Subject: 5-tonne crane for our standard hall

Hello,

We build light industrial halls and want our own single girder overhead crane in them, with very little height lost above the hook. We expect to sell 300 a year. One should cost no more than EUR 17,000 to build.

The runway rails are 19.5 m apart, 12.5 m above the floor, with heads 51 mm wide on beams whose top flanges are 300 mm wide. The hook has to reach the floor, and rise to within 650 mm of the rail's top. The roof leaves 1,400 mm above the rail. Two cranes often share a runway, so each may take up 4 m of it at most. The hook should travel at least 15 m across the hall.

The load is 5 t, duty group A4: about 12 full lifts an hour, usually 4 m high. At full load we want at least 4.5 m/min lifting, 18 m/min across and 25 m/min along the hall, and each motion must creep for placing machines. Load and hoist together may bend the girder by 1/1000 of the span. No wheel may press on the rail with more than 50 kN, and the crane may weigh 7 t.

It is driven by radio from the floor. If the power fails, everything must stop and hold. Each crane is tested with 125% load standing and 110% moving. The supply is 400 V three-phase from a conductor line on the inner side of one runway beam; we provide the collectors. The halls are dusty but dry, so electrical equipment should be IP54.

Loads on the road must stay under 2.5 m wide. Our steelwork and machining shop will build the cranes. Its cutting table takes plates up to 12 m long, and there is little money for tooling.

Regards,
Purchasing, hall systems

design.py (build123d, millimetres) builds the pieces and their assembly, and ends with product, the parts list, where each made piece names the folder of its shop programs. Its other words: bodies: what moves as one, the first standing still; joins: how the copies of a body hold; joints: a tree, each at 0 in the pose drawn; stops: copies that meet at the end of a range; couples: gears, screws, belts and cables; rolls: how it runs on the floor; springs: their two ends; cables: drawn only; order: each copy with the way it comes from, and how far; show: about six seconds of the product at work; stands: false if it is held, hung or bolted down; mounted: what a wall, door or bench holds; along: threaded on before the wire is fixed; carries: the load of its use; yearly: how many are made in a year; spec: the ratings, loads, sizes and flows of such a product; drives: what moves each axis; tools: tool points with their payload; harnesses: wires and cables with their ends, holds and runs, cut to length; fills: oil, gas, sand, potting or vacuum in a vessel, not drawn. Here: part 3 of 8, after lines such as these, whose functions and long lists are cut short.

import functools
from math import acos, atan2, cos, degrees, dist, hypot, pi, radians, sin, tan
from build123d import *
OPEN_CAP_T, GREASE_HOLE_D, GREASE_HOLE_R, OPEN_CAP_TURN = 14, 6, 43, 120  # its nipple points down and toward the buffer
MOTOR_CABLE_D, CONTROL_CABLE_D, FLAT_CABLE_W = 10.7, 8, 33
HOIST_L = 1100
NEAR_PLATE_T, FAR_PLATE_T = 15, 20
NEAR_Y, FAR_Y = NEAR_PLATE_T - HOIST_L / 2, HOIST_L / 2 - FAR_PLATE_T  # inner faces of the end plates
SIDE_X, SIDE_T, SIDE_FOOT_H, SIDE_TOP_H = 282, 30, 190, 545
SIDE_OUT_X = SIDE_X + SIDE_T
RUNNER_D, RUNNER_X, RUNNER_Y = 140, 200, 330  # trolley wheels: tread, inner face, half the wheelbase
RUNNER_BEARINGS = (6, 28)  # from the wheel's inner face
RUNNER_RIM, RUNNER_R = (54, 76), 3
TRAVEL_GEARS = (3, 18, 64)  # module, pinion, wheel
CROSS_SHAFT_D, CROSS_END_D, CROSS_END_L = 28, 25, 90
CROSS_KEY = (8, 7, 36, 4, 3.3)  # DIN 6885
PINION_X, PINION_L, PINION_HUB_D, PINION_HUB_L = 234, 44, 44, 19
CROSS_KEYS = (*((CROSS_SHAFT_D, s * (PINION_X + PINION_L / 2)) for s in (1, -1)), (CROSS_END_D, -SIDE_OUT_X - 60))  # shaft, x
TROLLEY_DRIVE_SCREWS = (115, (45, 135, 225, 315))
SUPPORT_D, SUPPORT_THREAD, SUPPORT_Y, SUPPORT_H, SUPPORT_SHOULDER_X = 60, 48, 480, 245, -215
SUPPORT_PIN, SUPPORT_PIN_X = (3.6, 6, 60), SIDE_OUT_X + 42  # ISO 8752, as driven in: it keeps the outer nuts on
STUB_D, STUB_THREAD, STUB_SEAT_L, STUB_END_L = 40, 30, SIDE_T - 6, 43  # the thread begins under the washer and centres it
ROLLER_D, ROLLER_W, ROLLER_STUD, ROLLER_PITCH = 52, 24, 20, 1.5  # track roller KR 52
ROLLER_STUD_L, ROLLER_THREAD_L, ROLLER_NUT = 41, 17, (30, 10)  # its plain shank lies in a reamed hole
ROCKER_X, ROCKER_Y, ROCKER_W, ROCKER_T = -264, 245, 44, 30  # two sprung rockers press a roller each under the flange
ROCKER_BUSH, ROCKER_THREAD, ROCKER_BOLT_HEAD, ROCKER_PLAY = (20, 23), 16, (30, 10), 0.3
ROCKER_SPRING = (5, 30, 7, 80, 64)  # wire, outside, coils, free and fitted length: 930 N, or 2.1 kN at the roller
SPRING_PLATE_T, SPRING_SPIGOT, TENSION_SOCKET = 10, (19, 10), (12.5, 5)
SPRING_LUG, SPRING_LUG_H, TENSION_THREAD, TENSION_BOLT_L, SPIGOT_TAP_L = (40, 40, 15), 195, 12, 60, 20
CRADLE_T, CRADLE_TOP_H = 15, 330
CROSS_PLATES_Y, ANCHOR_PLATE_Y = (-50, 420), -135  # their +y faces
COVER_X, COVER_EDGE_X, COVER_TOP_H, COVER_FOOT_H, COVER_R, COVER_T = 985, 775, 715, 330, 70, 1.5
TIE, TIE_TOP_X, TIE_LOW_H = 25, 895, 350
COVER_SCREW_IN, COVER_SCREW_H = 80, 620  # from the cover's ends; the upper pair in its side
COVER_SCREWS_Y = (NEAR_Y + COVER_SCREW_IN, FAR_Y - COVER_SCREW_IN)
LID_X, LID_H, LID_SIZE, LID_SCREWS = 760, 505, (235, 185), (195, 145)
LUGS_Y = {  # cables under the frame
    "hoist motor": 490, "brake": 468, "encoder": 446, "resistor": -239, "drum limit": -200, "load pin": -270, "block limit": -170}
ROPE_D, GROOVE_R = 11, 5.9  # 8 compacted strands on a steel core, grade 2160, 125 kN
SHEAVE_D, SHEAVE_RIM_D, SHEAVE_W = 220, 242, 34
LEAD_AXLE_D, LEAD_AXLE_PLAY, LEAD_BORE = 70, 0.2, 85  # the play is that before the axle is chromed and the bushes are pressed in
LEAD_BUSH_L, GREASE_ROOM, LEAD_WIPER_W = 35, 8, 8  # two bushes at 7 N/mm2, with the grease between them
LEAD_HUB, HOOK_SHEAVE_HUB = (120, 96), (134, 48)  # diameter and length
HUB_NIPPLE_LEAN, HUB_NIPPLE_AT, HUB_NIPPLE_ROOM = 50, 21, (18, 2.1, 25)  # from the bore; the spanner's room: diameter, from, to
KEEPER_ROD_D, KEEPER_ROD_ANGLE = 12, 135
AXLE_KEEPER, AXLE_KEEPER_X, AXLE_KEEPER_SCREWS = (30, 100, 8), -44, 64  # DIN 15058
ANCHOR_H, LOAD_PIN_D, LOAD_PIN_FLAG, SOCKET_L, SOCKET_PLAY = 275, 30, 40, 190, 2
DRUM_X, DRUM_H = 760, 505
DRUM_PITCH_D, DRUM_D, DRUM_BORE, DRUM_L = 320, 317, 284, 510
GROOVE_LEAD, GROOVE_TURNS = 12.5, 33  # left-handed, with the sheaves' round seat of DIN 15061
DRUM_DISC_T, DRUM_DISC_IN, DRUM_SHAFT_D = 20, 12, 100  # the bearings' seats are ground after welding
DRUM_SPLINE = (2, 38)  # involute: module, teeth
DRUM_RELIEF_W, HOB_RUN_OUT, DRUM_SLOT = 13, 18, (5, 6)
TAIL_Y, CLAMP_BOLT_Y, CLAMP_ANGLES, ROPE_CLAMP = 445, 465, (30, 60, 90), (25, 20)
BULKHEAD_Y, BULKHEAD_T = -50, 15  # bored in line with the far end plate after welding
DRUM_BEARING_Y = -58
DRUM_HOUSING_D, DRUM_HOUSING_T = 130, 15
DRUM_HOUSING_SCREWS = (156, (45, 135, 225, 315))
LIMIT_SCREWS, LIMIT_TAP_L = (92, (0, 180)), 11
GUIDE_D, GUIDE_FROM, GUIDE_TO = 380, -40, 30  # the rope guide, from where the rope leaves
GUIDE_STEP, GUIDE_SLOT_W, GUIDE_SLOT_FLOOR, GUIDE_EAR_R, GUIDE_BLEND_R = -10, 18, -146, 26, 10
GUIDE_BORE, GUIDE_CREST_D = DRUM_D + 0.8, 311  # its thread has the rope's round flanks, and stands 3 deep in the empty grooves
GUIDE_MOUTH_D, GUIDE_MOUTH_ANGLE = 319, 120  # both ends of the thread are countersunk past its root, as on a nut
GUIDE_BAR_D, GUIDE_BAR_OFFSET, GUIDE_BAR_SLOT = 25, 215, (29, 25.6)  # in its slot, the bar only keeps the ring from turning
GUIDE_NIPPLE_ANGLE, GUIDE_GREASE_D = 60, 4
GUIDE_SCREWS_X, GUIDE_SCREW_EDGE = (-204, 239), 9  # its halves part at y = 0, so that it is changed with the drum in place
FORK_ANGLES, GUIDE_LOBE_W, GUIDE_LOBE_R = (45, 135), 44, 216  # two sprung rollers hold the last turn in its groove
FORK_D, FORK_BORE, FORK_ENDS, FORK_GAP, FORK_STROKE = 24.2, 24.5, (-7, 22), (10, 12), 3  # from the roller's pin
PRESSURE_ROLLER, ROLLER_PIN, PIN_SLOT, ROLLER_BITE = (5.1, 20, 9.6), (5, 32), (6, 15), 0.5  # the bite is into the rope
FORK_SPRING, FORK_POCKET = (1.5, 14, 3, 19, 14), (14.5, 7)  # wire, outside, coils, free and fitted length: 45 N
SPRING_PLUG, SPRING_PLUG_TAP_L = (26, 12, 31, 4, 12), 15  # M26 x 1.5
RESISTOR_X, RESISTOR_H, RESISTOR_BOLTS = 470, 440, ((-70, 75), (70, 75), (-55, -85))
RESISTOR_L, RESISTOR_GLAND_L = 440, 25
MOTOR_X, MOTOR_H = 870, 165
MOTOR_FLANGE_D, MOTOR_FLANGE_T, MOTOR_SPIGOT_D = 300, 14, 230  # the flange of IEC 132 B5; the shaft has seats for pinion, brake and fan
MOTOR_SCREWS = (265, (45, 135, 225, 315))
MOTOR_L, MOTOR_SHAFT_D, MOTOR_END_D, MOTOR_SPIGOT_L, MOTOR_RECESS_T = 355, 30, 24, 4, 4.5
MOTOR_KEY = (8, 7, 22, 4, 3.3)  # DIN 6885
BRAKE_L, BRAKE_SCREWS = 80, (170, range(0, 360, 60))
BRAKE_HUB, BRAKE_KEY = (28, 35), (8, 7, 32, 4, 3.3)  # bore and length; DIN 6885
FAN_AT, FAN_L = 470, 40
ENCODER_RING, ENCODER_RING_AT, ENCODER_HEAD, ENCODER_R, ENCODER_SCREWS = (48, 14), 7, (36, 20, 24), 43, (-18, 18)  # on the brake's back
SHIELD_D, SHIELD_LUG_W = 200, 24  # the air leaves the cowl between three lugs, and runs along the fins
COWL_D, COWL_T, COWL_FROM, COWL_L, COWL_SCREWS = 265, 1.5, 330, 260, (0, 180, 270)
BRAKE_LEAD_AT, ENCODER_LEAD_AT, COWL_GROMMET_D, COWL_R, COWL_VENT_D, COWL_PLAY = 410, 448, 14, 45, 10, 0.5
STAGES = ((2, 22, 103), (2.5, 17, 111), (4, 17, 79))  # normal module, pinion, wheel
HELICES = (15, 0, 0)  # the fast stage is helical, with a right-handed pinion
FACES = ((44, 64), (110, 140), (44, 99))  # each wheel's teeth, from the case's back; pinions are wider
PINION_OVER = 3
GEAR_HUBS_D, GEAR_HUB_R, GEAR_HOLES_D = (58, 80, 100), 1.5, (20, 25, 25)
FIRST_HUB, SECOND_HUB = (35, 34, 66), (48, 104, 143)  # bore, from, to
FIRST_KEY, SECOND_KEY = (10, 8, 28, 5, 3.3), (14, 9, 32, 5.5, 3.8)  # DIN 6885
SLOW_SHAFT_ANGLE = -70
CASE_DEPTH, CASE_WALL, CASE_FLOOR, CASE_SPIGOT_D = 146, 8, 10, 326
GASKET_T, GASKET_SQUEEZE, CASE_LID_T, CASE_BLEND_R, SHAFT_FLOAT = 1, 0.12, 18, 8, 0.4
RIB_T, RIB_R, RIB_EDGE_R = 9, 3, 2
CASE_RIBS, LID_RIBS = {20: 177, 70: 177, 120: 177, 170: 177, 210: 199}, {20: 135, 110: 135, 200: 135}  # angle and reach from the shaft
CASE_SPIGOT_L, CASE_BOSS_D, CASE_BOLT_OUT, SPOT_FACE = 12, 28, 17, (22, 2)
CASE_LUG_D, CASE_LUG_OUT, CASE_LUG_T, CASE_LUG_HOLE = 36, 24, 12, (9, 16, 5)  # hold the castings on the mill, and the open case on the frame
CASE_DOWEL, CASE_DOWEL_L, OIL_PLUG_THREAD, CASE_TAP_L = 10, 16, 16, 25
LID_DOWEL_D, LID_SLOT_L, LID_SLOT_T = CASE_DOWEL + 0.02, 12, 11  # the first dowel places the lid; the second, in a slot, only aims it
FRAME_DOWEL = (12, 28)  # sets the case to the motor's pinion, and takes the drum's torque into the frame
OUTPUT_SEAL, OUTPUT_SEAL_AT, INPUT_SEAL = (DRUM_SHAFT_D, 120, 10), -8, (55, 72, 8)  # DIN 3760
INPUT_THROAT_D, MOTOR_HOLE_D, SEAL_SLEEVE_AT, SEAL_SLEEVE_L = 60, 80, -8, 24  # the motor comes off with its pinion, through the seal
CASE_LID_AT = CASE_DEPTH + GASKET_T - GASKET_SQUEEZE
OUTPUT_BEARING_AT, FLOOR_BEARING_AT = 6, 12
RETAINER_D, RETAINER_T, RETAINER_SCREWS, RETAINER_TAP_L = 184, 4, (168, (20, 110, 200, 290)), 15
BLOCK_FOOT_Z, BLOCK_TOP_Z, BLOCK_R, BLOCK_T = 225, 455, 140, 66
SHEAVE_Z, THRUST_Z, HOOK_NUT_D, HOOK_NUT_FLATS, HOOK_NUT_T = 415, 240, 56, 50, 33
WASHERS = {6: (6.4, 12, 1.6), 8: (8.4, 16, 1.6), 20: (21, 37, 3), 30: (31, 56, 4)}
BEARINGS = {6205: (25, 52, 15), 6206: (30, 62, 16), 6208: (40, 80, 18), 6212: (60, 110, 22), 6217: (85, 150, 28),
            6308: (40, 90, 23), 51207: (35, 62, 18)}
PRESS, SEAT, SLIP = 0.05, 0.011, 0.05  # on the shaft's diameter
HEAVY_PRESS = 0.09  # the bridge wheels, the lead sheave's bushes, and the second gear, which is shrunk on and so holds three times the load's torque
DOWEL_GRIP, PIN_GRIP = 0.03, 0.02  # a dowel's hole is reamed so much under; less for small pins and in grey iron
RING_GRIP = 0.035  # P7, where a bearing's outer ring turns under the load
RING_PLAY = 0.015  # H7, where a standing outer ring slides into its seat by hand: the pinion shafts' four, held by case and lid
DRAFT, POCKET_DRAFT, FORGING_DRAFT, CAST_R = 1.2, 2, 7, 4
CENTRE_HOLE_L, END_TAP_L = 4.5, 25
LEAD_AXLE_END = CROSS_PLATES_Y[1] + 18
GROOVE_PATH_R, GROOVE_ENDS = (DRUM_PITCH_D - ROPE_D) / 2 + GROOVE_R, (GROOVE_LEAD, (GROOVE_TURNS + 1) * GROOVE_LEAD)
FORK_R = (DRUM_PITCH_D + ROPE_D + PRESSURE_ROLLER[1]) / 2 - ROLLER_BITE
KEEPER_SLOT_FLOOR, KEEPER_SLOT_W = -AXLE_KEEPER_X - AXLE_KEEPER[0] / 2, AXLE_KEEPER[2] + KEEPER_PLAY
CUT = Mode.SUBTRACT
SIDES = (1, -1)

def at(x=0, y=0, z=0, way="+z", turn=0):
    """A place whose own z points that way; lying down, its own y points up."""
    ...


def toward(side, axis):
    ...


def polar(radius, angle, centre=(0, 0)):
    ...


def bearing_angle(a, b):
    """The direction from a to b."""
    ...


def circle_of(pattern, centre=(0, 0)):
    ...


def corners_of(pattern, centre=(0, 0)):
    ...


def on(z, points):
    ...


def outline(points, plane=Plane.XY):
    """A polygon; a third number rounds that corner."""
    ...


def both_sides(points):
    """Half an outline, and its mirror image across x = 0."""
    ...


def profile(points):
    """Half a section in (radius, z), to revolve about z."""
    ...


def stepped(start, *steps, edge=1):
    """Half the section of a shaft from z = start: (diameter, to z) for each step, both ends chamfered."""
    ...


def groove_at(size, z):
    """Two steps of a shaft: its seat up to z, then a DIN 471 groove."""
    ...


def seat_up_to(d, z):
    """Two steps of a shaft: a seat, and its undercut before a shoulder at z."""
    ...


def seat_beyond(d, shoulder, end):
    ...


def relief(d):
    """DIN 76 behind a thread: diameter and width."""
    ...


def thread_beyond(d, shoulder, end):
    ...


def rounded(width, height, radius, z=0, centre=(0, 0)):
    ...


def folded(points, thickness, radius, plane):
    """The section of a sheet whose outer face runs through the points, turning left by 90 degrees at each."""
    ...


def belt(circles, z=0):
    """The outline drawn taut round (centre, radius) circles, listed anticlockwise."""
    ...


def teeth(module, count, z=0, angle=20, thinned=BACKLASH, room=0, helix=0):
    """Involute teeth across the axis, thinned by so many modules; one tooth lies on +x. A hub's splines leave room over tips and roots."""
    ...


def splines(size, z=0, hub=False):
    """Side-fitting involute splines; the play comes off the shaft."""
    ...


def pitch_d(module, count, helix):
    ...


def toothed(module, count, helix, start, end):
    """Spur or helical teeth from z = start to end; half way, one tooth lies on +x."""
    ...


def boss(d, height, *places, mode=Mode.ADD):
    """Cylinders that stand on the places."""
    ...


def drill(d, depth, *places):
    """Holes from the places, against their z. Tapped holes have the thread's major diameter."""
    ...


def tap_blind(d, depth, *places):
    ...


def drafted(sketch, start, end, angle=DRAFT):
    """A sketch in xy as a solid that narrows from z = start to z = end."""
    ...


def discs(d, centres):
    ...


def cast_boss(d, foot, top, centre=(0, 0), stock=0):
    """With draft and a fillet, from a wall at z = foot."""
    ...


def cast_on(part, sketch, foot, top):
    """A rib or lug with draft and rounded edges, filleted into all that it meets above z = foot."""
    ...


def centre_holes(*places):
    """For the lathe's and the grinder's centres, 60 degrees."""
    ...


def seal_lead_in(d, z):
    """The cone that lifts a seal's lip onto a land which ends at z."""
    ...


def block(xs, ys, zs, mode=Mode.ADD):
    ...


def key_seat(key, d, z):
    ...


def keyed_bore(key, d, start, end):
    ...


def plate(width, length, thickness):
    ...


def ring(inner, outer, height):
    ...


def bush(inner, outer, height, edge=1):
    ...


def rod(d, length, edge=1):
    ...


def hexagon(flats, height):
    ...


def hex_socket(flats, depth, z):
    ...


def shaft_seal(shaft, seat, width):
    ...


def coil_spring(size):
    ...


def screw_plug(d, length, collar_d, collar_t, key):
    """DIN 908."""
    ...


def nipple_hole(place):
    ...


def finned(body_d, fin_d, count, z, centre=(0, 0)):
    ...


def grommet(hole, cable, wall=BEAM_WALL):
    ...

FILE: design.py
def rocker_bolt_shank():
    """From under the head to the thread's end."""
    journal, crest, (neck, width) = (ROCKER_BUSH[0] - SLIP) / 2, ROCKER_THREAD / 2, relief(ROCKER_THREAD)
    shoulder = -ROCKER_PLAY - ROCKER_T - WASHERS[20][2]
    end = shoulder - SIDE_T + 1
    return [(journal, 0), (journal, shoulder), (neck / 2, shoulder), (neck / 2, shoulder - width), (crest, shoulder - width),
            (crest, end + 1.5), (crest - 1.5, end)]


def make_rocker_bolt():
    shank = rocker_bolt_shank()
    with BuildPart() as part:
        add(hexagon(*ROCKER_BOLT_HEAD))
        revolve(profile([(0, 0), *shank, (0, shank[-1][1])]), Axis.Z)
    return part.part


def make_rocker_spring():
    return coil_spring(ROCKER_SPRING)


def make_spring_plate():
    with BuildPart() as part:
        revolve(stepped(-SPRING_PLATE_T, (ROCKER_SPRING[1], 0), SPRING_SPIGOT), Axis.Z)
        drill(*TENSION_SOCKET, at(z=-SPRING_PLATE_T, way="-z"))
    return part.part


def tension_hole():
    return Pos(SIDE_X + ROCKER_X, 0, SPRING_LUG[2])


def make_spring_lug():
    length, width, thickness = SPRING_LUG
    with BuildPart() as part:
        block((0, length), (-width / 2, width / 2), (0, thickness))
        drill(TENSION_THREAD, thickness, tension_hole())
    return part.part


def make_roller_stud():
    with BuildPart() as part:
        revolve(stepped(-ROLLER_STUD_L, (ROLLER_STUD, 0), (31, ROLLER_W + 1.6)), Axis.Z)
        hex_socket(10, 8, ROLLER_W + 1.6)
    return part.part


def make_track_roller():
    with BuildPart() as part:
        revolve(stepped(0.8, (ROLLER_D, ROLLER_W + 0.8)), Axis.Z)
        Hole(15.6)
    return part.part


def support_pins(radius):
    return [at(0, radius, s * SUPPORT_PIN_X, "+y") for s in SIDES]


def make_support_shaft():
    end, shoulder, (neck, width) = SUPPORT_PIN_X + 12, SUPPORT_SHOULDER_X, relief(SUPPORT_THREAD)
    with BuildPart() as part:
        revolve(stepped(-end, (SUPPORT_THREAD, shoulder - width), (neck, shoulder), (SUPPORT_D, SIDE_X), *thread_beyond(SUPPORT_THREAD, SIDE_X, end), edge=3),
                Axis.Z)
        drill(SUPPORT_PIN[1], SUPPORT_THREAD, *support_pins(SUPPORT_THREAD / 2))
    return part.part


def make_hoist_cover():
    with BuildPart() as part:
        extrude(folded([(0, COVER_FOOT_H - COVER_TOP_H), (0, 0), (COVER_EDGE_X - COVER_X, 0)], COVER_T, COVER_R - COVER_T,
                       Plane.XZ.offset(1 - FAR_Y)), FAR_Y - NEAR_Y - 2)
        drill(7, COVER_T, *cover_screws())
    return part.part


def cover_screws(ys=COVER_SCREWS_Y):
    """From the corner that the cover's bend rounds."""
    return [place for y in ys for place in (at(TIE_TOP_X - COVER_X, y, 0), *(at(0, y, h - COVER_TOP_H, "+x") for h in (TIE_LOW_H, COVER_SCREW_H)))]


def make_inspection_lid():
    u, v = LID_SIZE[0] / 2, LID_SIZE[1] / 2
    with BuildPart() as part:
        extrude(outline([(-u, -v, 12), (u, -v, 12), (u, v, 20), (-u, v, 36)]), COVER_T)
        drill(7, COVER_T, *on(COVER_T, corners_of(LID_SCREWS)))
    return part.part


# ================================================================ trolley wheels and cross travel (z outward from the wheel's inner face)
def runner(rim):
    bore, width = BEARINGS[6208][1:]
    with BuildPart() as part:
        revolve(profile([(0, 0), (RUNNER_D / 2, 0, RUNNER_R), (RUNNER_D / 2, RUNNER_RIM[0]), (0, RUNNER_RIM[0])]), Axis.Z)
        add(rim)
        Hole(bore / 2 - 4)
        boss(bore - RING_GRIP, RUNNER_BEARINGS[0] + width, mode=CUT)
        boss(bore - RING_GRIP, RUNNER_RIM[1], (0, 0, RUNNER_BEARINGS[1]), mode=CUT)
    return part.part


def make_plain_trolley_wheel():
    return runner(Pos(0, 0, RUNNER_RIM[0]) * rod(RUNNER_D + 30, 12, 2))


def make_geared_trolley_wheel():
    with BuildPart() as rim:
        extrude(teeth(TRAVEL_GEARS[0], TRAVEL_GEARS[2], RUNNER_RIM[0]), RUNNER_RIM[1] - RUNNER_RIM[0])
    return runner(rim.part)


def make_stub_axle():
    plate_at, nut_at = SIDE_X - RUNNER_X, SIDE_OUT_X - RUNNER_X
    seat_end = plate_at + STUB_SEAT_L
    with BuildPart() as part:
        revolve(stepped(0.5, *groove_at(STUB_D, RUNNER_BEARINGS[0] - 1.85), *seat_up_to(STUB_D + SEAT, RUNNER_BEARINGS[1] + BEARINGS[6208][2]), (50, 52),
                        (70, plate_at), (STUB_D - SLIP, seat_end), *thread_beyond(STUB_THREAD, seat_end, nut_at + STUB_END_L), edge=1.5), Axis.Z)
    return part.part


def make_cross_shaft():
    (seat, _, width), start = BEARINGS[6205], -SIDE_OUT_X - CROSS_END_L
    with BuildPart() as part:
        revolve(stepped(start, (CROSS_END_D - SEAT, -SIDE_X - width), *seat_up_to(seat + SEAT, -SIDE_X), (CROSS_SHAFT_D, SIDE_X),
                        *seat_beyond(seat + SEAT, SIDE_X, SIDE_X + width)), Axis.Z)
        for d, z in CROSS_KEYS:
            key_seat(CROSS_KEY, d, z)
        tap_blind(10, END_TAP_L, at(z=start, way="-z"))
    return part.part


def pinion_screw_place():
    return at(-PINION_HUB_D / 2, 0, PINION_HUB_L // 2, "-x")


def make_travel_pinion():
    with BuildPart() as part:
        boss(PINION_HUB_D, PINION_HUB_L)
        extrude(teeth(*TRAVEL_GEARS[:2], PINION_HUB_L), PINION_L - PINION_HUB_L)
        keyed_bore(CROSS_KEY, CROSS_SHAFT_D, 0, PINION_L)
        drill(6, 10, pinion_screw_place())
    return part.part


def make_pinion_set_screw():
    with BuildPart() as part:
        revolve(stepped(-8, (6, 0), edge=0.6), Axis.Z)
        hex_socket(3, 3, 0)
    return part.part


def make_trolley_gearmotor():
    # flange-mounted hollow shaft gearbox with a brake motor
    motor = (0, 100)
    with BuildPart() as part:
        boss(140, 10)
        boss(88, 48)
        extrude(belt([((0, 0), 58), (motor, 72)], 48), 85)
        extrude(finned(120, 140, 20, 133, motor), 170)
        boss(146, 90, (*motor, 303))
        fillet(part.edges().sort_by(Axis.Z)[-1], 15)
        block((-45, 45), (155, 215), (165, 265))  # terminal box
        boss(45.6, 133, mode=CUT)
        drill(9, 10, *on(10, circle_of(TROLLEY_DRIVE_SCREWS)))
    return part.part


def make_trolley_gearmotor_hub():
    with BuildPart() as part:
        boss(45, 131, (0, 0, 2))
        keyed_bore(CROSS_KEY, CROSS_END_D, 0, CROSS_END_L)
        Hole(5.5)
        boss(30, 40, (0, 0, CROSS_END_L + 8), mode=CUT)
    return part.part


# ================================================================ drum (z along the hoist, y up, x toward the girder)
def drum_skin():
    """From the clamps' end, with a relief at each end of the groove; the last runs out, so that the drum screws into the rope guide."""
    outer, floor, half = DRUM_D / 2, GROOVE_PATH_R - GROOVE_R - 0.5, DRUM_RELIEF_W / 2
    reliefs = [p for z in GROOVE_ENDS[::-1] for p in ((outer, z + half), (floor, z + half), (floor, z - half), (outer, z - half))]
    return [(outer, DRUM_L), *reliefs[:-2], (floor, 0)]


def make_drum_tube():
    with BuildPart() as turn:
        with BuildLine():
            Helix(GROOVE_LEAD, GROOVE_LEAD, GROOVE_PATH_R, lefthand=True)
        with BuildSketch(Plane.XZ):
            with Locations((GROOVE_PATH_R, 0)):
                Circle(GROOVE_R)
        sweep(is_frenet=True)
    with BuildPart() as part:
        revolve(profile([(DRUM_BORE / 2, DRUM_L), *drum_skin(), (DRUM_BORE / 2, 0)]), Axis.Z)
        with Locations(*[at(z=(k + 1) * GROOVE_LEAD, turn=-90) for k in range(GROOVE_TURNS)]):
            add(turn.part, mode=CUT)
        drill(12, 20, *rope_clamps())
    return part.part


def rope_clamps():
    return [Rot(0, 0, angle) * at(DRUM_D / 2, 0, CLAMP_BOLT_Y, "+x") for angle in CLAMP_ANGLES]


def make_drum_disc():
    with BuildPart() as part:
        add(ring(DRUM_SHAFT_D + 0.2, DRUM_BORE - 0.2, DRUM_DISC_T))
        drill(20, DRUM_DISC_T, (95, 0, DRUM_DISC_T))  # vent
    return part.part


def make_drum_shaft():
    (seat, _, width), (slot, slot_depth) = BEARINGS[6217], DRUM_SLOT
    shoulder, end = HOIST_L / 2 + OUTPUT_BEARING_AT, HOIST_L / 2 + FACES[2][1]
    with BuildPart() as part:
        revolve(stepped(DRUM_BEARING_Y, *seat_up_to(BEARINGS[6212][0] + SEAT, DRUM_BEARING_Y + BEARINGS[6212][2]), (74, -5), (DRUM_SHAFT_D, shoulder),
                        *seat_beyond(seat + SEAT, shoulder, shoulder + width - 0.5), *groove_at(70, end), (70, end + 7)), Axis.Z)
        seal_lead_in(DRUM_SHAFT_D, shoulder)
        extrude(splines(DRUM_SPLINE, end), shoulder + width + HOB_RUN_OUT - end)
        block((-seat, seat), (-slot / 2, slot / 2), (DRUM_BEARING_Y, DRUM_BEARING_Y + slot_depth), CUT)  # drives the limit switch
        centre_holes(at(z=end + 7))
    return part.part


def make_rope_clamp():
    rope, (width, height) = TAIL_Y - CLAMP_BOLT_Y, ROPE_CLAMP
    with BuildPart() as part:
        extrude(outline([(16, 0), (16, height, 3), (rope - 12, height, 6), (rope - 12, 6), (9, 6), (9, 0)], Plane.YZ), width / 2, both=True)
        drill(ROPE_D, width, at(width / 2, rope, ROPE_D / 2, "+x"))
        drill(13.5, height, (0, 0, height))
    return part.part


def make_drum_bearing_housing():
    with BuildPart() as part:
        revolve(stepped(-30, (DRUM_HOUSING_D - SLIP, 0), (180, DRUM_HOUSING_T)), Axis.Z)
        boss(BEARINGS[6212][1] - SEAT, 26, (0, 0, -30), mode=CUT)  # no shoulder: the gearbox locates the drum
        Hole(7)
        drill(11, DRUM_HOUSING_T, *on(DRUM_HOUSING_T, circle_of(DRUM_HOUSING_SCREWS)))
        tap_blind(6, LIMIT_TAP_L, *on(DRUM_HOUSING_T, circle_of(LIMIT_SCREWS)))
    return part.part


def make_geared_limit_switch():
    with BuildPart() as part:
        boss(108, 8)
        extrude(rounded(72, 90, 12, 8), 120)
        fillet(part.edges().group_by(Axis.Z)[-1], 6)
        boss(12.2, 41, mode=CUT)
        drill(6.6, 8, *on(8, circle_of(LIMIT_SCREWS)))
    return part.part


def make_limit_switch_shaft():
    reach = DRUM_BEARING_Y - BULKHEAD_Y + BULKHEAD_T + DRUM_HOUSING_T
    with BuildPart() as part:
        boss(12, reach + 40, (0, 0, -reach))
        block((-5, 5), (-2.5, 2.5), (-reach - 5, -reach))
    return part.part


def guide_nipple_seat():
    """Under the middle of the thread."""
    return Rot(0, 0, -GUIDE_NIPPLE_ANGLE) * at(GUIDE_D / 2, 0, (GUIDE_FROM + GUIDE_STEP) / 2, "+x")


def guide_bores():
    """Diameter and depth: over the thread's crests, and over the wound turns."""
    return [(GUIDE_CREST_D, GUIDE_TO - GUIDE_FROM), (DRUM_PITCH_D + ROPE_D + 1, GUIDE_TO - GUIDE_STEP)]


def guide_mouths():
    """The countersinks at the outer face and at the step, each as (radius, z) from its rim to just inside the crests."""
    rim, inner = GUIDE_MOUTH_D / 2, GUIDE_CREST_D / 2 - 1
    depth = (rim - inner) / tan(radians(GUIDE_MOUTH_ANGLE / 2))
    return [[(rim, z), (inner, z + way * depth)] for z, way in zip((GUIDE_FROM, GUIDE_STEP), SIDES)]


@functools.cache
def guide_thread_gap():
    """One turn of the room for the drum's land."""
    inner = GUIDE_CREST_D / 2 - 0.3
    with BuildPart() as turn:
        with BuildLine():
            Helix(GROOVE_LEAD, GROOVE_LEAD, GROOVE_PATH_R, lefthand=True)
        with BuildSketch(Plane.XZ):
            with Locations((inner, 0)):
                Rectangle(GUIDE_BORE / 2 - inner, GROOVE_LEAD - 1, align=(Align.MIN, Align.CENTER))
            with Locations(*[(GROOVE_PATH_R, s * GROOVE_LEAD / 2) for s in SIDES]):
                Circle(ROPE_D / 2, mode=CUT)
        sweep(is_frenet=True)
    return turn.part


def guide_thread_turns():
    """Where each turn of the gap begins: on the drum's lands, at the angle where the rope leaves."""
    return [(k + 0.5) * GROOVE_LEAD for k in range(round(GUIDE_FROM / GROOVE_LEAD) - 2, 0)]


def fork_places(radius):
    """Over the last wound turn, which leaves the drum at 270 degrees."""
    return [Rot(0, 0, angle) * at(radius, 0, GROOVE_LEAD * (270 - angle) / 360, "+x") for angle in FORK_ANGLES]


def pin_slots():
    """The centres of both ends. Each slot keeps a fork from turning, and ends its stroke."""
    play = (PIN_SLOT[0] - ROLLER_PIN[0]) / 2
    return [(polar(FORK_R + play, angle), polar(FORK_R + FORK_STROKE - play, angle)) for angle in FORK_ANGLES]


def guide_screws(side):
    return [at(x, side * GUIDE_EAR_R, (GUIDE_FROM + GUIDE_TO) / 2, toward(side, "y")) for x in GUIDE_SCREWS_X]


def guide_outline():
    left, right = GUIDE_SCREWS_X
    with BuildSketch() as sketch:
        add(belt([((0, 0), GUIDE_D / 2), ((GUIDE_BAR_OFFSET, 0), GUIDE_EAR_R)]))
        add(rounded(right - left + 2 * GUIDE_SCREW_EDGE, 2 * GUIDE_EAR_R, 3, centre=((left + right) / 2, 0)))
        with Locations(*[at(turn=angle) for angle in FORK_ANGLES]):
            RectangleRounded(GUIDE_LOBE_R, GUIDE_LOBE_W, 5, align=(Align.MIN, Align.CENTER))
        offset(amount=GUIDE_BLEND_R)
        offset(amount=-GUIDE_BLEND_R)
        with Locations((GUIDE_BAR_OFFSET, 0)):
            SlotOverall(*GUIDE_BAR_SLOT, mode=CUT)
    return sketch.sketch

def guide_half(side):
    # a split nut: two full turns of thread in the empty grooves drive it and hold it square, and it keeps the wound turns down
    with BuildPart() as part:
        extrude(Pos(0, 0, GUIDE_FROM) * guide_outline(), GUIDE_TO - GUIDE_FROM)
        for d, depth in guide_bores():
            drill(d, depth, (0, 0, GUIDE_TO))
        for rim, inner in guide_mouths():
            revolve(profile([rim, inner, (inner[0], rim[1])]), Axis.Z, mode=CUT)
        for z in guide_thread_turns():
            add(at(z=z, turn=-90) * guide_thread_gap(), mode=CUT)
        with BuildSketch(Plane.XZ.offset(-GUIDE_SLOT_FLOOR)):
            SlotCenterPoint((GUIDE_D / 4, 0), (0, 0), GUIDE_SLOT_W)  # the rope leaves here
        extrude(amount=GUIDE_D / 2, mode=CUT)
        nipple_hole(guide_nipple_seat())
        drill(GUIDE_GREASE_D, (GUIDE_D - GUIDE_CREST_D) / 2 + 1, guide_nipple_seat())
        drill(FORK_BORE, GUIDE_LOBE_R - DRUM_PITCH_D / 2, *fork_places(GUIDE_LOBE_R))
        drill(SPRING_PLUG[0], SPRING_PLUG_TAP_L, *fork_places(GUIDE_LOBE_R))
        with BuildSketch(Plane.XY.offset(GUIDE_TO)):
            for inner, outer in pin_slots():
                SlotCenterPoint((Vector(inner) + Vector(outer)) / 2, outer, PIN_SLOT[0])
        extrude(amount=-PIN_SLOT[1], mode=CUT)
        drill(6.6, GUIDE_EAR_R, *guide_screws(side))
        split(bisect_by=Plane(at(way=toward(side, "y"))))
    return part.part


def make_rope_guide():
    return guide_half(-1)


def make_rope_guide_cap():
    return guide_half(1)


def make_roller_fork():
    (foot, top), (gap, throat) = FORK_ENDS, FORK_GAP
    with BuildPart() as part:
        revolve(stepped(foot, (FORK_D, top), edge=0.5), Axis.Z)
        drill(*FORK_POCKET, (0, 0, top))
        block((-FORK_D, FORK_D), (-gap / 2, gap / 2), (foot, throat), CUT)
        drill(ROLLER_PIN[0] - PIN_GRIP, FORK_D, at(y=FORK_D / 2, way="+y"))
    return part.part


def make_pressure_roller():
    return bush(*PRESSURE_ROLLER, 0.5)


def make_roller_pin():
    return rod(*ROLLER_PIN, 0.5)


def make_fork_spring():
    return coil_spring(FORK_SPRING)


def make_spring_plug():
    return screw_plug(*SPRING_PLUG)


def make_guide_bar():
    length = FAR_Y - BULKHEAD_Y
    with BuildPart() as part:
        add(rod(GUIDE_BAR_D, length))
        tap_blind(10, END_TAP_L, at(way="-z"), at(z=length))
    return part.part


def resistor_outlet():
    return at(60, 98, LUGS_Y["resistor"] - NEAR_Y, "+y")


def make_braking_resistor():
    with BuildPart() as part:
        extrude(rounded(180, 205, 6), RESISTOR_L)
        for k in range(RESISTOR_L // 16 - 2):  # closed, with upright ribs on both sides
            for s in SIDES:
                block((s * 75, s * 91), (-103, 103), (28 + 16 * k, 38 + 16 * k), CUT)
        boss(22, RESISTOR_GLAND_L, resistor_outlet())
        drill(12, 20, *[at(x, -h, 0, "-z") for x, h in RESISTOR_BOLTS])
    return part.part


# ================================================================ hoist gearbox (from the drum's axis on the case's back)
def gear_centres():
    """The motor's, the fast and the slow shaft's, and the drum's axis."""
    first, second, third = (pitch_d(module, pinion + wheel, helix) / 2 for (module, pinion, wheel), helix in zip(STAGES, HELICES))
    motor, slow = (DRUM_X - MOTOR_X, MOTOR_H - DRUM_H), polar(third, SLOW_SHAFT_ANGLE)
    apart = dist(slow, motor)
    swing = degrees(acos((second ** 2 + apart ** 2 - first ** 2) / (2 * second * apart)))
    return motor, polar(second, bearing_angle(slow, motor) + swing, slow), slow, (0, 0)


INPUT, FAST, SLOW, OUTPUT = gear_centres()
CASE_ROOM = [(INPUT, 45), (FAST, 116), (SLOW, 149), (OUTPUT, 170)]


def round_case(out, *places):
    """Points so far outside the room of a shaft, at an angle."""
    return [polar(CASE_ROOM[k][1] + out, angle, CASE_ROOM[k][0]) for k, angle in places]


CASE_BOLTS = [*round_case(CASE_BOLT_OUT, (0, 200), (1, -95), (1, -35), (2, 0), (3, 25), (3, 90), (3, 155)), (-180, -170)]
CASE_LID_SCREWS = [(-96, -421), (193, -300), (202, -51), *round_case(CASE_BOLT_OUT, (3, 58), (3, 122)), (-185, -44), (-176, -266)]  # one between two bolts
CASE_DOWELS = round_case(CASE_BOLT_OUT, (1, -65), (3, 74))
CASE_LUGS = round_case(CASE_LUG_OUT, (1, -122), (2, -19), (3, 42), (3, 172))
SHAFT_BEARINGS = ((FAST, BEARINGS[6206]), (SLOW, BEARINGS[6308]))
OIL_PLUGS = [(0, 140), (-120, -140), (10, -432)]  # filler, level, drain; the output gear dips by 15, and its pinion runs under the oil
HOIST_RATIO = functools.reduce(lambda ratio, stage: ratio * stage[2] / stage[1], STAGES, 1)


def case_outline(z=0, *lugs):
    """The wall with the bolts' bosses blended in, z below the joint face."""
    lean = tan(radians(DRAFT))
    with BuildSketch() as sketch:
        add(belt([(centre, radius + CASE_WALL + CASE_DEPTH * lean) for centre, radius in CASE_ROOM]))
        add([discs(CASE_BOSS_D, CASE_BOLTS + CASE_LID_SCREWS + CASE_DOWELS), *lugs])
        offset(amount=CASE_BLEND_R)
        offset(amount=z * lean - CASE_BLEND_R)
    return sketch.sketch


def lug_holes(thickness):
    hole, seat, depth = CASE_LUG_HOLE
    drill(hole, thickness, *on(thickness, CASE_LUGS))
    boss(seat, depth, *CASE_LUGS, mode=CUT)
    with Locations(*on(depth, CASE_LUGS)):
        Cone(seat / 2, 0, 0.3 * seat, align=(Align.CENTER, Align.CENTER, Align.MIN), mode=CUT)


def case_ribs(part, centre, ribs, wall, top):
    """From the boss at that centre outward, on a wall at that z."""
    for angle, reach in ribs.items():
        cast_on(part, at(*centre, turn=angle) * rounded(reach - 30, RIB_T, CAST_R, centre=(reach / 2 + 15, 0)), wall - 1, top)


def gear_case_casting(stock=0):
    """Parted at its back; the stock lies on the back, the spigot, the joint face and the drum bearing's boss."""
    face, spigot = OUTPUT_BEARING_AT + BEARINGS[6217][2], (CASE_SPIGOT_D - SLIP) / 2
    lean = tan(radians(DRAFT))
    with BuildPart() as room:
        add(drafted(belt([(centre, radius + CASE_DEPTH * lean) for centre, radius in CASE_ROOM]), CASE_FLOOR + CASE_DEPTH, CASE_FLOOR))
        fillet(room.edges().group_by(Axis.Z)[0], CAST_R)
    with BuildPart() as part:
        add(drafted(case_outline(CASE_DEPTH + stock), -stock, CASE_DEPTH + stock))
        for lug in CASE_LUGS:
            cast_on(part, discs(CASE_LUG_D + 2 * stock * tan(radians(POCKET_DRAFT)), [lug]), -stock, CASE_LUG_T)
        add(room.part, mode=CUT)
        root = [(spigot + 3 * stock, 0), (spigot + 3 * stock, -stock), (spigot + 1.15 * stock, -stock, CAST_R)] if stock else [(spigot, 0)]
        revolve(profile([(0, 0), *root, (spigot + stock, -CASE_SPIGOT_L), (0, -CASE_SPIGOT_L)]), Axis.Z)
        revolve(profile([(RETAINER_D / 2 - 15, -CASE_SPIGOT_L), (RETAINER_D / 2, -CAST_R, CAST_R), (spigot - 14, -CAST_R, CAST_R), (spigot - 12, -CASE_SPIGOT_L)]),
                Axis.Z, mode=CUT)
        cast_boss(RETAINER_D, CASE_FLOOR, face, stock=stock)
        case_ribs(part, OUTPUT, CASE_RIBS, CASE_FLOOR, face - 4)
        for centre, (_, outer, width) in SHAFT_BEARINGS:
            cast_boss(outer + 24, CASE_FLOOR, FLOOR_BEARING_AT + width, centre)
    return part.part


def gear_case_bores():
    """From the inside, for each shaft: its centre, its boss's top, and (diameter, down to z) for each step."""
    _, outer, width = BEARINGS[6217]
    return [(OUTPUT, OUTPUT_BEARING_AT + width, [(outer - SEAT, OUTPUT_BEARING_AT), (outer - 12, OUTPUT_BEARING_AT - 1), (OUTPUT_SEAL[1], OUTPUT_SEAL_AT),
                                                 (OUTPUT_SEAL[1] - 10, -CASE_SPIGOT_L)]),
            *((centre, FLOOR_BEARING_AT + wide, [(d + RING_PLAY, FLOOR_BEARING_AT), (d - 10, FLOOR_BEARING_AT - 2)]) for centre, (_, d, wide) in SHAFT_BEARINGS)]


def make_gear_case():
    with BuildPart() as part:
        add(gear_case_casting())
        for centre, top, steps in gear_case_bores():
            for d, floor in steps:
                drill(d, top - floor, (*centre, top))
        tap_blind(6, RETAINER_TAP_L, *on(gear_case_bores()[0][1], circle_of(RETAINER_SCREWS)))
        drill(INPUT_THROAT_D, CASE_FLOOR, (*INPUT, CASE_FLOOR))
        boss(*INPUT_SEAL[1:], INPUT, mode=CUT)
        drill(13.5, CASE_DEPTH, *on(CASE_DEPTH, CASE_BOLTS))
        tap_blind(12, CASE_TAP_L, *on(CASE_DEPTH, CASE_LID_SCREWS))
        drill(CASE_DOWEL - PIN_GRIP, CASE_DOWEL_L, *on(CASE_DEPTH, CASE_DOWELS))
        boss(FRAME_DOWEL[0] - PIN_GRIP, CASE_DOWEL_L, CASE_DOWELS[0], mode=CUT)
        lug_holes(CASE_LUG_T)
    return part.part


def make_bearing_retainer():
    with BuildPart() as part:
        add(ring(BEARINGS[6217][1] - 12, RETAINER_D, RETAINER_T))
        drill(6.6, RETAINER_T, *on(RETAINER_T, circle_of(RETAINER_SCREWS)))
    return part.part


def make_gear_case_gasket():
    with BuildPart() as part:
        extrude(case_outline(), GASKET_T)
        extrude(belt([(centre, radius + 3) for centre, radius in CASE_ROOM]), GASKET_T, mode=CUT)
        drill(13.5, GASKET_T, *on(GASKET_T, CASE_BOLTS + CASE_LID_SCREWS + CASE_DOWELS))
    return part.part


def lid_casting(stock=0):
    top = CASE_LID_T + SPOT_FACE[1]
    with BuildPart() as part:
        add(drafted(case_outline(stock, discs(CASE_LUG_D, CASE_LUGS)), -stock, top))
        for centre, (_, outer, width) in SHAFT_BEARINGS:
            cast_boss(outer + 24, top, width + 10, centre)
        case_ribs(part, SLOW, LID_RIBS, top, top + 10)
    return part.part


def lid_bores():
    return [(centre, [(outer + RING_PLAY, width + SHAFT_FLOAT), (outer - 10, width + 2)]) for centre, (_, outer, width) in SHAFT_BEARINGS]


def lid_dowel_slot():
    """In the joint face, along the line through both dowels."""
    with BuildSketch() as sketch:
        with Locations(CASE_DOWELS[1]):
            SlotOverall(LID_SLOT_L, LID_DOWEL_D, rotation=bearing_angle(*CASE_DOWELS))
    return sketch.sketch


def make_gear_case_lid():
    top = CASE_LID_T + SPOT_FACE[1]
    with BuildPart() as part:
        add(lid_casting())
        for centre, steps in lid_bores():
            for d, depth in steps:
                boss(d, depth, centre, mode=CUT)
        drill(*SPOT_FACE, *on(top, CASE_BOLTS + CASE_LID_SCREWS + OIL_PLUGS))
        for d, places in ((13.5, CASE_BOLTS + CASE_LID_SCREWS), (LID_DOWEL_D, CASE_DOWELS), (OIL_PLUG_THREAD, OIL_PLUGS)):
            drill(d, top, *on(top, places))
        extrude(lid_dowel_slot(), LID_SLOT_T, mode=CUT)
        lug_holes(top)
    return part.part


def make_oil_plug():
    return screw_plug(OIL_PLUG_THREAD, 10, 21, 3, 8)


def make_breather_plug():
    with BuildPart() as part:
        revolve(stepped(-10, (OIL_PLUG_THREAD, 0), (21, 3), (9, 14), (16, 20), edge=0.6), Axis.Z)
        add(Pos(0, 0, 3) * hexagon(18, 7))
        boss(5, 23, (0, 0, -10), mode=CUT)
        drill(2, 10, at(5, 0, 12, "+x"))
    return part.part


def pinion_teeth(stage):
    start, end = FACES[stage]
    toothed(*STAGES[stage][:2], HELICES[stage], start - PINION_OVER, end + PINION_OVER)


def gear_holes(stage):
    """To lighten, lift and pull the wheel."""
    module, _, count = STAGES[stage]
    return on(FACES[stage][1], circle_of(((module * (count - 5) + GEAR_HUBS_D[stage]) // 2, range(30, 360, 60))))


def gear_wheel(stage, hub_from, hub_to):
    (module, _, count), (start, end), hub = STAGES[stage], FACES[stage], GEAR_HUBS_D[stage] / 2
    lower, upper = ([(hub, z), (hub, side, GEAR_HUB_R)] * (z != side) + [(hub + 2 * GEAR_HUB_R, side)] for z, side in ((hub_from, start), (hub_to, end)))
    with BuildPart() as part:
        toothed(module, count, -HELICES[stage], start, end)
        revolve(profile([(0, hub_from), *lower, *upper[::-1], (0, hub_to)]), Axis.Z)
        drill(GEAR_HOLES_D[stage], end - start, *gear_holes(stage))
    return part.part


def make_motor_pinion():
    with BuildPart() as part:
        pinion_teeth(0)
        keyed_bore(MOTOR_KEY, MOTOR_END_D, 0, CASE_DEPTH)
    return part.part


def make_first_gear():
    bore, start, end = FIRST_HUB
    with BuildPart() as part:
        add(gear_wheel(0, start, end))
        keyed_bore(FIRST_KEY, bore, start, end)
    return part.part


def make_fast_pinion_shaft():
    (bore, _, end), (seat, _, width) = FIRST_HUB, BEARINGS[6206]
    with BuildPart() as part:
        revolve(stepped(FLOOR_BEARING_AT, *seat_up_to(seat + SEAT, FLOOR_BEARING_AT + width), *seat_up_to(bore + PRESS, end), (44, end + 6),
                        (36, CASE_LID_AT), *seat_beyond(seat + SEAT, CASE_LID_AT, CASE_LID_AT + width)), Axis.Z)
        centre_holes(at(z=FLOOR_BEARING_AT, way="-z"), at(z=CASE_LID_AT + width))
        pinion_teeth(1)
        key_seat(FIRST_KEY, bore, sum(FIRST_HUB[1:]) / 2)
    return part.part


def make_second_gear():
    bore, start, end = SECOND_HUB
    with BuildPart() as part:
        add(gear_wheel(1, start, end))
        keyed_bore(SECOND_KEY, bore, start, end)
    return part.part


def make_slow_pinion_shaft():
    (bore, start, _), (seat, _, width) = SECOND_HUB, BEARINGS[6308]
    with BuildPart() as part:
        revolve(stepped(FLOOR_BEARING_AT, *seat_up_to(seat + SEAT, FLOOR_BEARING_AT + width), (55, start),
                        *seat_beyond(bore + HEAVY_PRESS, start, CASE_LID_AT), *seat_beyond(seat + SEAT, CASE_LID_AT, CASE_LID_AT + width)), Axis.Z)
        centre_holes(at(z=FLOOR_BEARING_AT, way="-z"), at(z=CASE_LID_AT + width))
        pinion_teeth(2)
        key_seat(SECOND_KEY, bore, sum(SECOND_HUB[1:]) / 2)
    return part.part


def make_output_gear():
    with BuildPart() as part:
        add(gear_wheel(2, OUTPUT_BEARING_AT + BEARINGS[6217][2], FACES[2][1]))
        extrude(splines(DRUM_SPLINE, hub=True), CASE_DEPTH, mode=CUT)
    return part.part


# ================================================================ hoist motor and brake (z from the flange toward the fan)
def make_hoist_motor():
    with BuildPart() as part:
        revolve(stepped(-MOTOR_SPIGOT_L, (MOTOR_SPIGOT_D - SLIP, 0), (MOTOR_FLANGE_D, MOTOR_FLANGE_T), (170, COWL_FROM), (SHIELD_D, MOTOR_L)), Axis.Z)
        with BuildSketch(Plane.XY.offset(COWL_FROM)):
            with Locations(*[at(turn=angle) for angle in COWL_SCREWS]):
                Rectangle(COWL_D / 2, SHIELD_LUG_W, align=(Align.MIN, Align.CENTER))
            Circle((COWL_D - COWL_PLAY) / 2 - COWL_T, mode=Mode.INTERSECT)
        extrude(amount=MOTOR_L - COWL_FROM)
        extrude(finned(200, 236, 32, 75), COWL_FROM - 75)
        block((-180, -90), (-65, 65), (140, 280))  # terminal box
        Hole(MOTOR_SHAFT_D / 2 + 0.3)
        drill(14.5, MOTOR_FLANGE_T, *on(MOTOR_FLANGE_T, circle_of(MOTOR_SCREWS)))
        drill(8, 22, *on(MOTOR_L, circle_of(BRAKE_SCREWS)))
        drill(6, 16, *cowl_screws(COWL_FROM))
    return part.part


def cowl_screws(rim):
    return [Rot(0, 0, angle) * at(COWL_D / 2, 0, rim + 12, "+x") for angle in COWL_SCREWS]


def motor_tail():
    """On the motor's shaft, at its flange."""
    return at(z=-FAR_PLATE_T, way="-z")


def make_hoist_motor_shaft():
    (start, end), (seat, hub) = FACES[0], BRAKE_HUB
    with BuildPart() as tail:
        revolve(stepped(-2, (MOTOR_SHAFT_D, MOTOR_L), *groove_at(seat, MOTOR_L + hub), (seat, FAN_AT), *groove_at(MOTOR_END_D, FAN_AT + FAN_L),
                        (MOTOR_END_D, FAN_AT + FAN_L + 5)), Axis.Z)
        key_seat(BRAKE_KEY, seat, MOTOR_L + hub / 2)
        key_seat(MOTOR_KEY, MOTOR_END_D, FAN_AT + FAN_L / 2)
    with BuildPart() as part:
        revolve(stepped(-FAR_PLATE_T - 2, (MOTOR_SHAFT_D + DOWEL_GRIP, start - PINION_OVER), *groove_at(MOTOR_END_D, end + PINION_OVER),
                        (MOTOR_END_D, end + 8)), Axis.Z)
        key_seat(MOTOR_KEY, MOTOR_END_D, (start + end) / 2)
        add(motor_tail() * tail.part)
    return part.part


def make_seal_sleeve():
    # shrunk on; hardened and ground, and larger than the pinion
    with BuildPart() as part:
        add(ring(MOTOR_SHAFT_D, INPUT_SEAL[0], SEAL_SLEEVE_L))
        seal_lead_in(INPUT_SEAL[0], SEAL_SLEEVE_L)
    return part.part


def encoder_screws(z):
    return [Pos(-ENCODER_R, y, z) for y in ENCODER_SCREWS]


def make_encoder_head():
    length, width, height = ENCODER_HEAD
    with BuildPart() as part:
        extrude(rounded(16, 2 * ENCODER_SCREWS[1] + 14, 4, centre=(-ENCODER_R, 0)), 3)
        extrude(rounded(length, width, 2, centre=(-ENCODER_R, 0)), height)
        drill(5.5, 3, *encoder_screws(3))
    return part.part


def make_encoder_ring():
    return bush(BRAKE_HUB[0] - PIN_GRIP, *ENCODER_RING, 0.5)


def make_hoist_brake():
    with BuildPart() as part:
        revolve(profile([(76, 0), (95, 0), (95, 26), (80, 26), (80, 27), (95, 27), (95, BRAKE_L), (31, BRAKE_L), (31, 12), (76, 12)]), Axis.Z)
        drill(9, BRAKE_L, *on(BRAKE_L, circle_of(BRAKE_SCREWS)))
        drill(5, 10, *encoder_screws(BRAKE_L))
    return part.part


def make_brake_disc():
    bore, hub = BRAKE_HUB
    with BuildPart() as part:
        revolve(stepped(0.1, (149, 11.9), (60, hub)), Axis.Z)
        keyed_bore(BRAKE_KEY, bore, 0, hub)
    return part.part


def make_motor_fan():
    with BuildPart() as part:
        boss(180, 3)
        extrude(finned(50, 220, 9, 0), FAN_L)
        keyed_bore(MOTOR_KEY, MOTOR_END_D, 0, FAN_L)
    return part.part


def cowl_vents():
    return on(COWL_L, [(0, 0), *(polar(13 * k, 60 * n / k) for k in range(1, 7) for n in range(6 * k))])


def cowl_grommet_places():
    return [at(-COWL_D / 2, 0, z - COWL_FROM, "-x") for z in (BRAKE_LEAD_AT, ENCODER_LEAD_AT)]


def make_fan_cowl():
    outer, inner = COWL_D / 2, COWL_D / 2 - COWL_T
    with BuildPart() as part:
        revolve(profile([(inner, 0), (outer, 0), (outer, COWL_L, COWL_R), (0, COWL_L), (0, COWL_L - COWL_T), (inner, COWL_L - COWL_T, COWL_R - COWL_T)]), Axis.Z)
        drill(COWL_VENT_D, COWL_T, *cowl_vents())
        drill(6.6, 3, *cowl_screws(0))
        drill(COWL_GROMMET_D, 3, *cowl_grommet_places())
    return part.part


def make_cowl_grommet():
    return grommet(COWL_GROMMET_D, CONTROL_CABLE_D, COWL_T)


# ================================================================ reeving
def sheave_side(hub_d, hub_l):
    """From the hub's edge over the cast web to the rim."""
    root = (SHEAVE_D - ROPE_D) / 2
    return [(hub_d / 2, hub_l / 2), (hub_d / 2 + 4, 8, CAST_R), (root - 16, 8, CAST_R), (root - 8, SHEAVE_W / 2), (SHEAVE_RIM_D / 2, SHEAVE_W / 2, 2)]


def sheave_groove():
    apex, rim = (SHEAVE_D - ROPE_D) / 2 + GROOVE_R - GROOVE_R / sin(radians(22.5)), SHEAVE_RIM_D / 2  # DIN 15061: flanks 45 degrees apart
    mouth = (rim - apex) * tan(radians(22.5))
    return [(rim, mouth, 1.5), (apex, 0, GROOVE_R), (rim, -mouth, 1.5)]


def sheave(hub, bore):
    side = [(bore / 2, hub[1] / 2), *sheave_side(*hub)]
    with BuildPart() as part:
        revolve(profile([*side, *sheave_groove(), *((r, -z, *rest) for r, z, *rest in side[::-1])]), Axis.Z)
    return part.part


def hub_nipple_seat():
    """Beside the web; its hole slants down into the room between the bushes."""
    return Pos(LEAD_BORE / 2, 0, 0) * Rot(0, 90 + HUB_NIPPLE_LEAN, 0) * Pos(0, 0, HUB_NIPPLE_AT)


def make_lead_sheave():
    # A fleeting sheave, which the rope leads along its axle. The bushes are pressed in, so they turn on the axle whenever the rope moves:
    # 320 round it for each 12.5 along it. Of their 3.4 kN of friction 0.13 kN then lies along the axle, which 0.3 degrees of lead overcome.
    room, start, end = HUB_NIPPLE_ROOM
    with BuildPart() as pocket:
        revolve(profile([(0, start - 0.3 * room), (room / 2, start), (room / 2, end), (0, end)]), Axis.Z)
    with BuildPart() as part:
        add(sheave(LEAD_HUB, LEAD_BORE))
        add(hub_nipple_seat() * pocket.part, mode=CUT)
        nipple_hole(hub_nipple_seat())
        drill(GREASE_HOLE_D, HUB_NIPPLE_AT + GREASE_HOLE_D, hub_nipple_seat())
    return part.part


def make_lead_sheave_bush():
    return bush(LEAD_AXLE_D, LEAD_BORE + HEAVY_PRESS, LEAD_BUSH_L)


def make_lead_sheave_wiper():
    # its lip points outward: it wipes the axle, and lets spent grease out
    return shaft_seal(LEAD_AXLE_D - LEAD_AXLE_PLAY, LEAD_BORE, LEAD_WIPER_W)


def make_lead_axle():
    # ground and hard-chromed
    start, end = CROSS_PLATES_Y
    with BuildPart() as part:
        revolve(stepped(start - CRADLE_T, (LEAD_AXLE_D - LEAD_AXLE_PLAY, LEAD_AXLE_END), edge=2), Axis.Z)
        block((KEEPER_SLOT_FLOOR, LEAD_AXLE_D), (-LEAD_AXLE_D, LEAD_AXLE_D), (end, end + KEEPER_SLOT_W), CUT)
    return part.part


def make_axle_keeper():
    with BuildPart() as part:
        add(plate(*AXLE_KEEPER))
        drill(11, AXLE_KEEPER[2], *[(0, s * AXLE_KEEPER_SCREWS / 2, AXLE_KEEPER[2]) for s in SIDES])
    return part.part


def make_rope_keeper_rod():
    with BuildPart() as part:
        boss(KEEPER_ROD_D, CROSS_PLATES_Y[1] - CROSS_PLATES_Y[0] - CRADLE_T)
    return part.part


def make_load_pin():
    with BuildPart() as part:
        revolve(stepped(ANCHOR_PLATE_Y - CRADLE_T - CROSS_PLATES_Y[0], (LOAD_PIN_D - SLIP, 0), (40, 35)), Axis.Z)
        extrude(belt([((0, 0), 21), ((LOAD_PIN_FLAG, 0), 12)]), 8)
        drill(11, 8, (LOAD_PIN_FLAG, 0, 8))
    return part.part


def make_wedge_socket():
    half = (CROSS_PLATES_Y[0] - CRADLE_T - ANCHOR_PLATE_Y) / 2 - SOCKET_PLAY
    with BuildPart() as part:
        extrude(outline([(-22, 0), (-22, -SOCKET_L, 5), (26, -SOCKET_L, 5), (66, -70, 20), (22, 0)]), 16, both=True)
        boss(64, 2 * half, (0, 0, -half))
        drill(LOAD_PIN_D + SOCKET_PLAY, 2 * half, (0, -SOCKET_PLAY / 2, half))
        drill(ROPE_D + 1, 100, at(0, -SOCKET_L, 0, "-y"))
    return part.part


# ================================================================ hook block (the sheave's axis is x, the hook lies in xz)
def make_hook_sheave():
    bore, width = BEARINGS[6212][1:]
    with BuildPart() as part:
        add(sheave(HOOK_SHEAVE_HUB, bore - 8))
        drill(bore - RING_GRIP, width, *[at(z=s * HOOK_SHEAVE_HUB[1] / 2, way=toward(s, "z")) for s in SIDES])
    return part.part


def cheek_outside(stock=0):
    shoulder = polar(BLOCK_R, -38, (0, SHEAVE_Z))
    with BuildSketch() as shell:
        with Locations((0, SHEAVE_Z)):
            Circle(BLOCK_R)
        add(outline(both_sides([(44, BLOCK_FOOT_Z), (shoulder[0] + 18, shoulder[1] + 30)])))
        with Locations((0, BLOCK_TOP_Z + BLOCK_R)):
            Rectangle(3 * BLOCK_R, 2 * BLOCK_R, mode=CUT)
        if stock:
            offset(amount=stock * tan(radians(DRAFT)), kind=Kind.INTERSECTION)
    with BuildPart() as part:
        add(Plane.YZ * drafted(shell.sketch, -stock, BLOCK_T))
        extrude(outline([(-stock, BLOCK_FOOT_Z - 1), (29.5, BLOCK_FOOT_Z - 1), (BLOCK_T, BLOCK_FOOT_Z + 70, 60), (BLOCK_T, BLOCK_TOP_Z + 1, 18),
                         (-stock, BLOCK_TOP_Z + 1)], Plane.XZ), BLOCK_R + 1, both=True, mode=Mode.INTERSECT)
        revolve(outline([(BLOCK_T + 1, 70), (BLOCK_T + 1, 220), (BLOCK_T - 36, 220)], Plane.XY.offset(SHEAVE_Z)),
                Axis((0, 0, SHEAVE_Z), (1, 0, 0)), mode=CUT)  # crowned outside
    return part.part
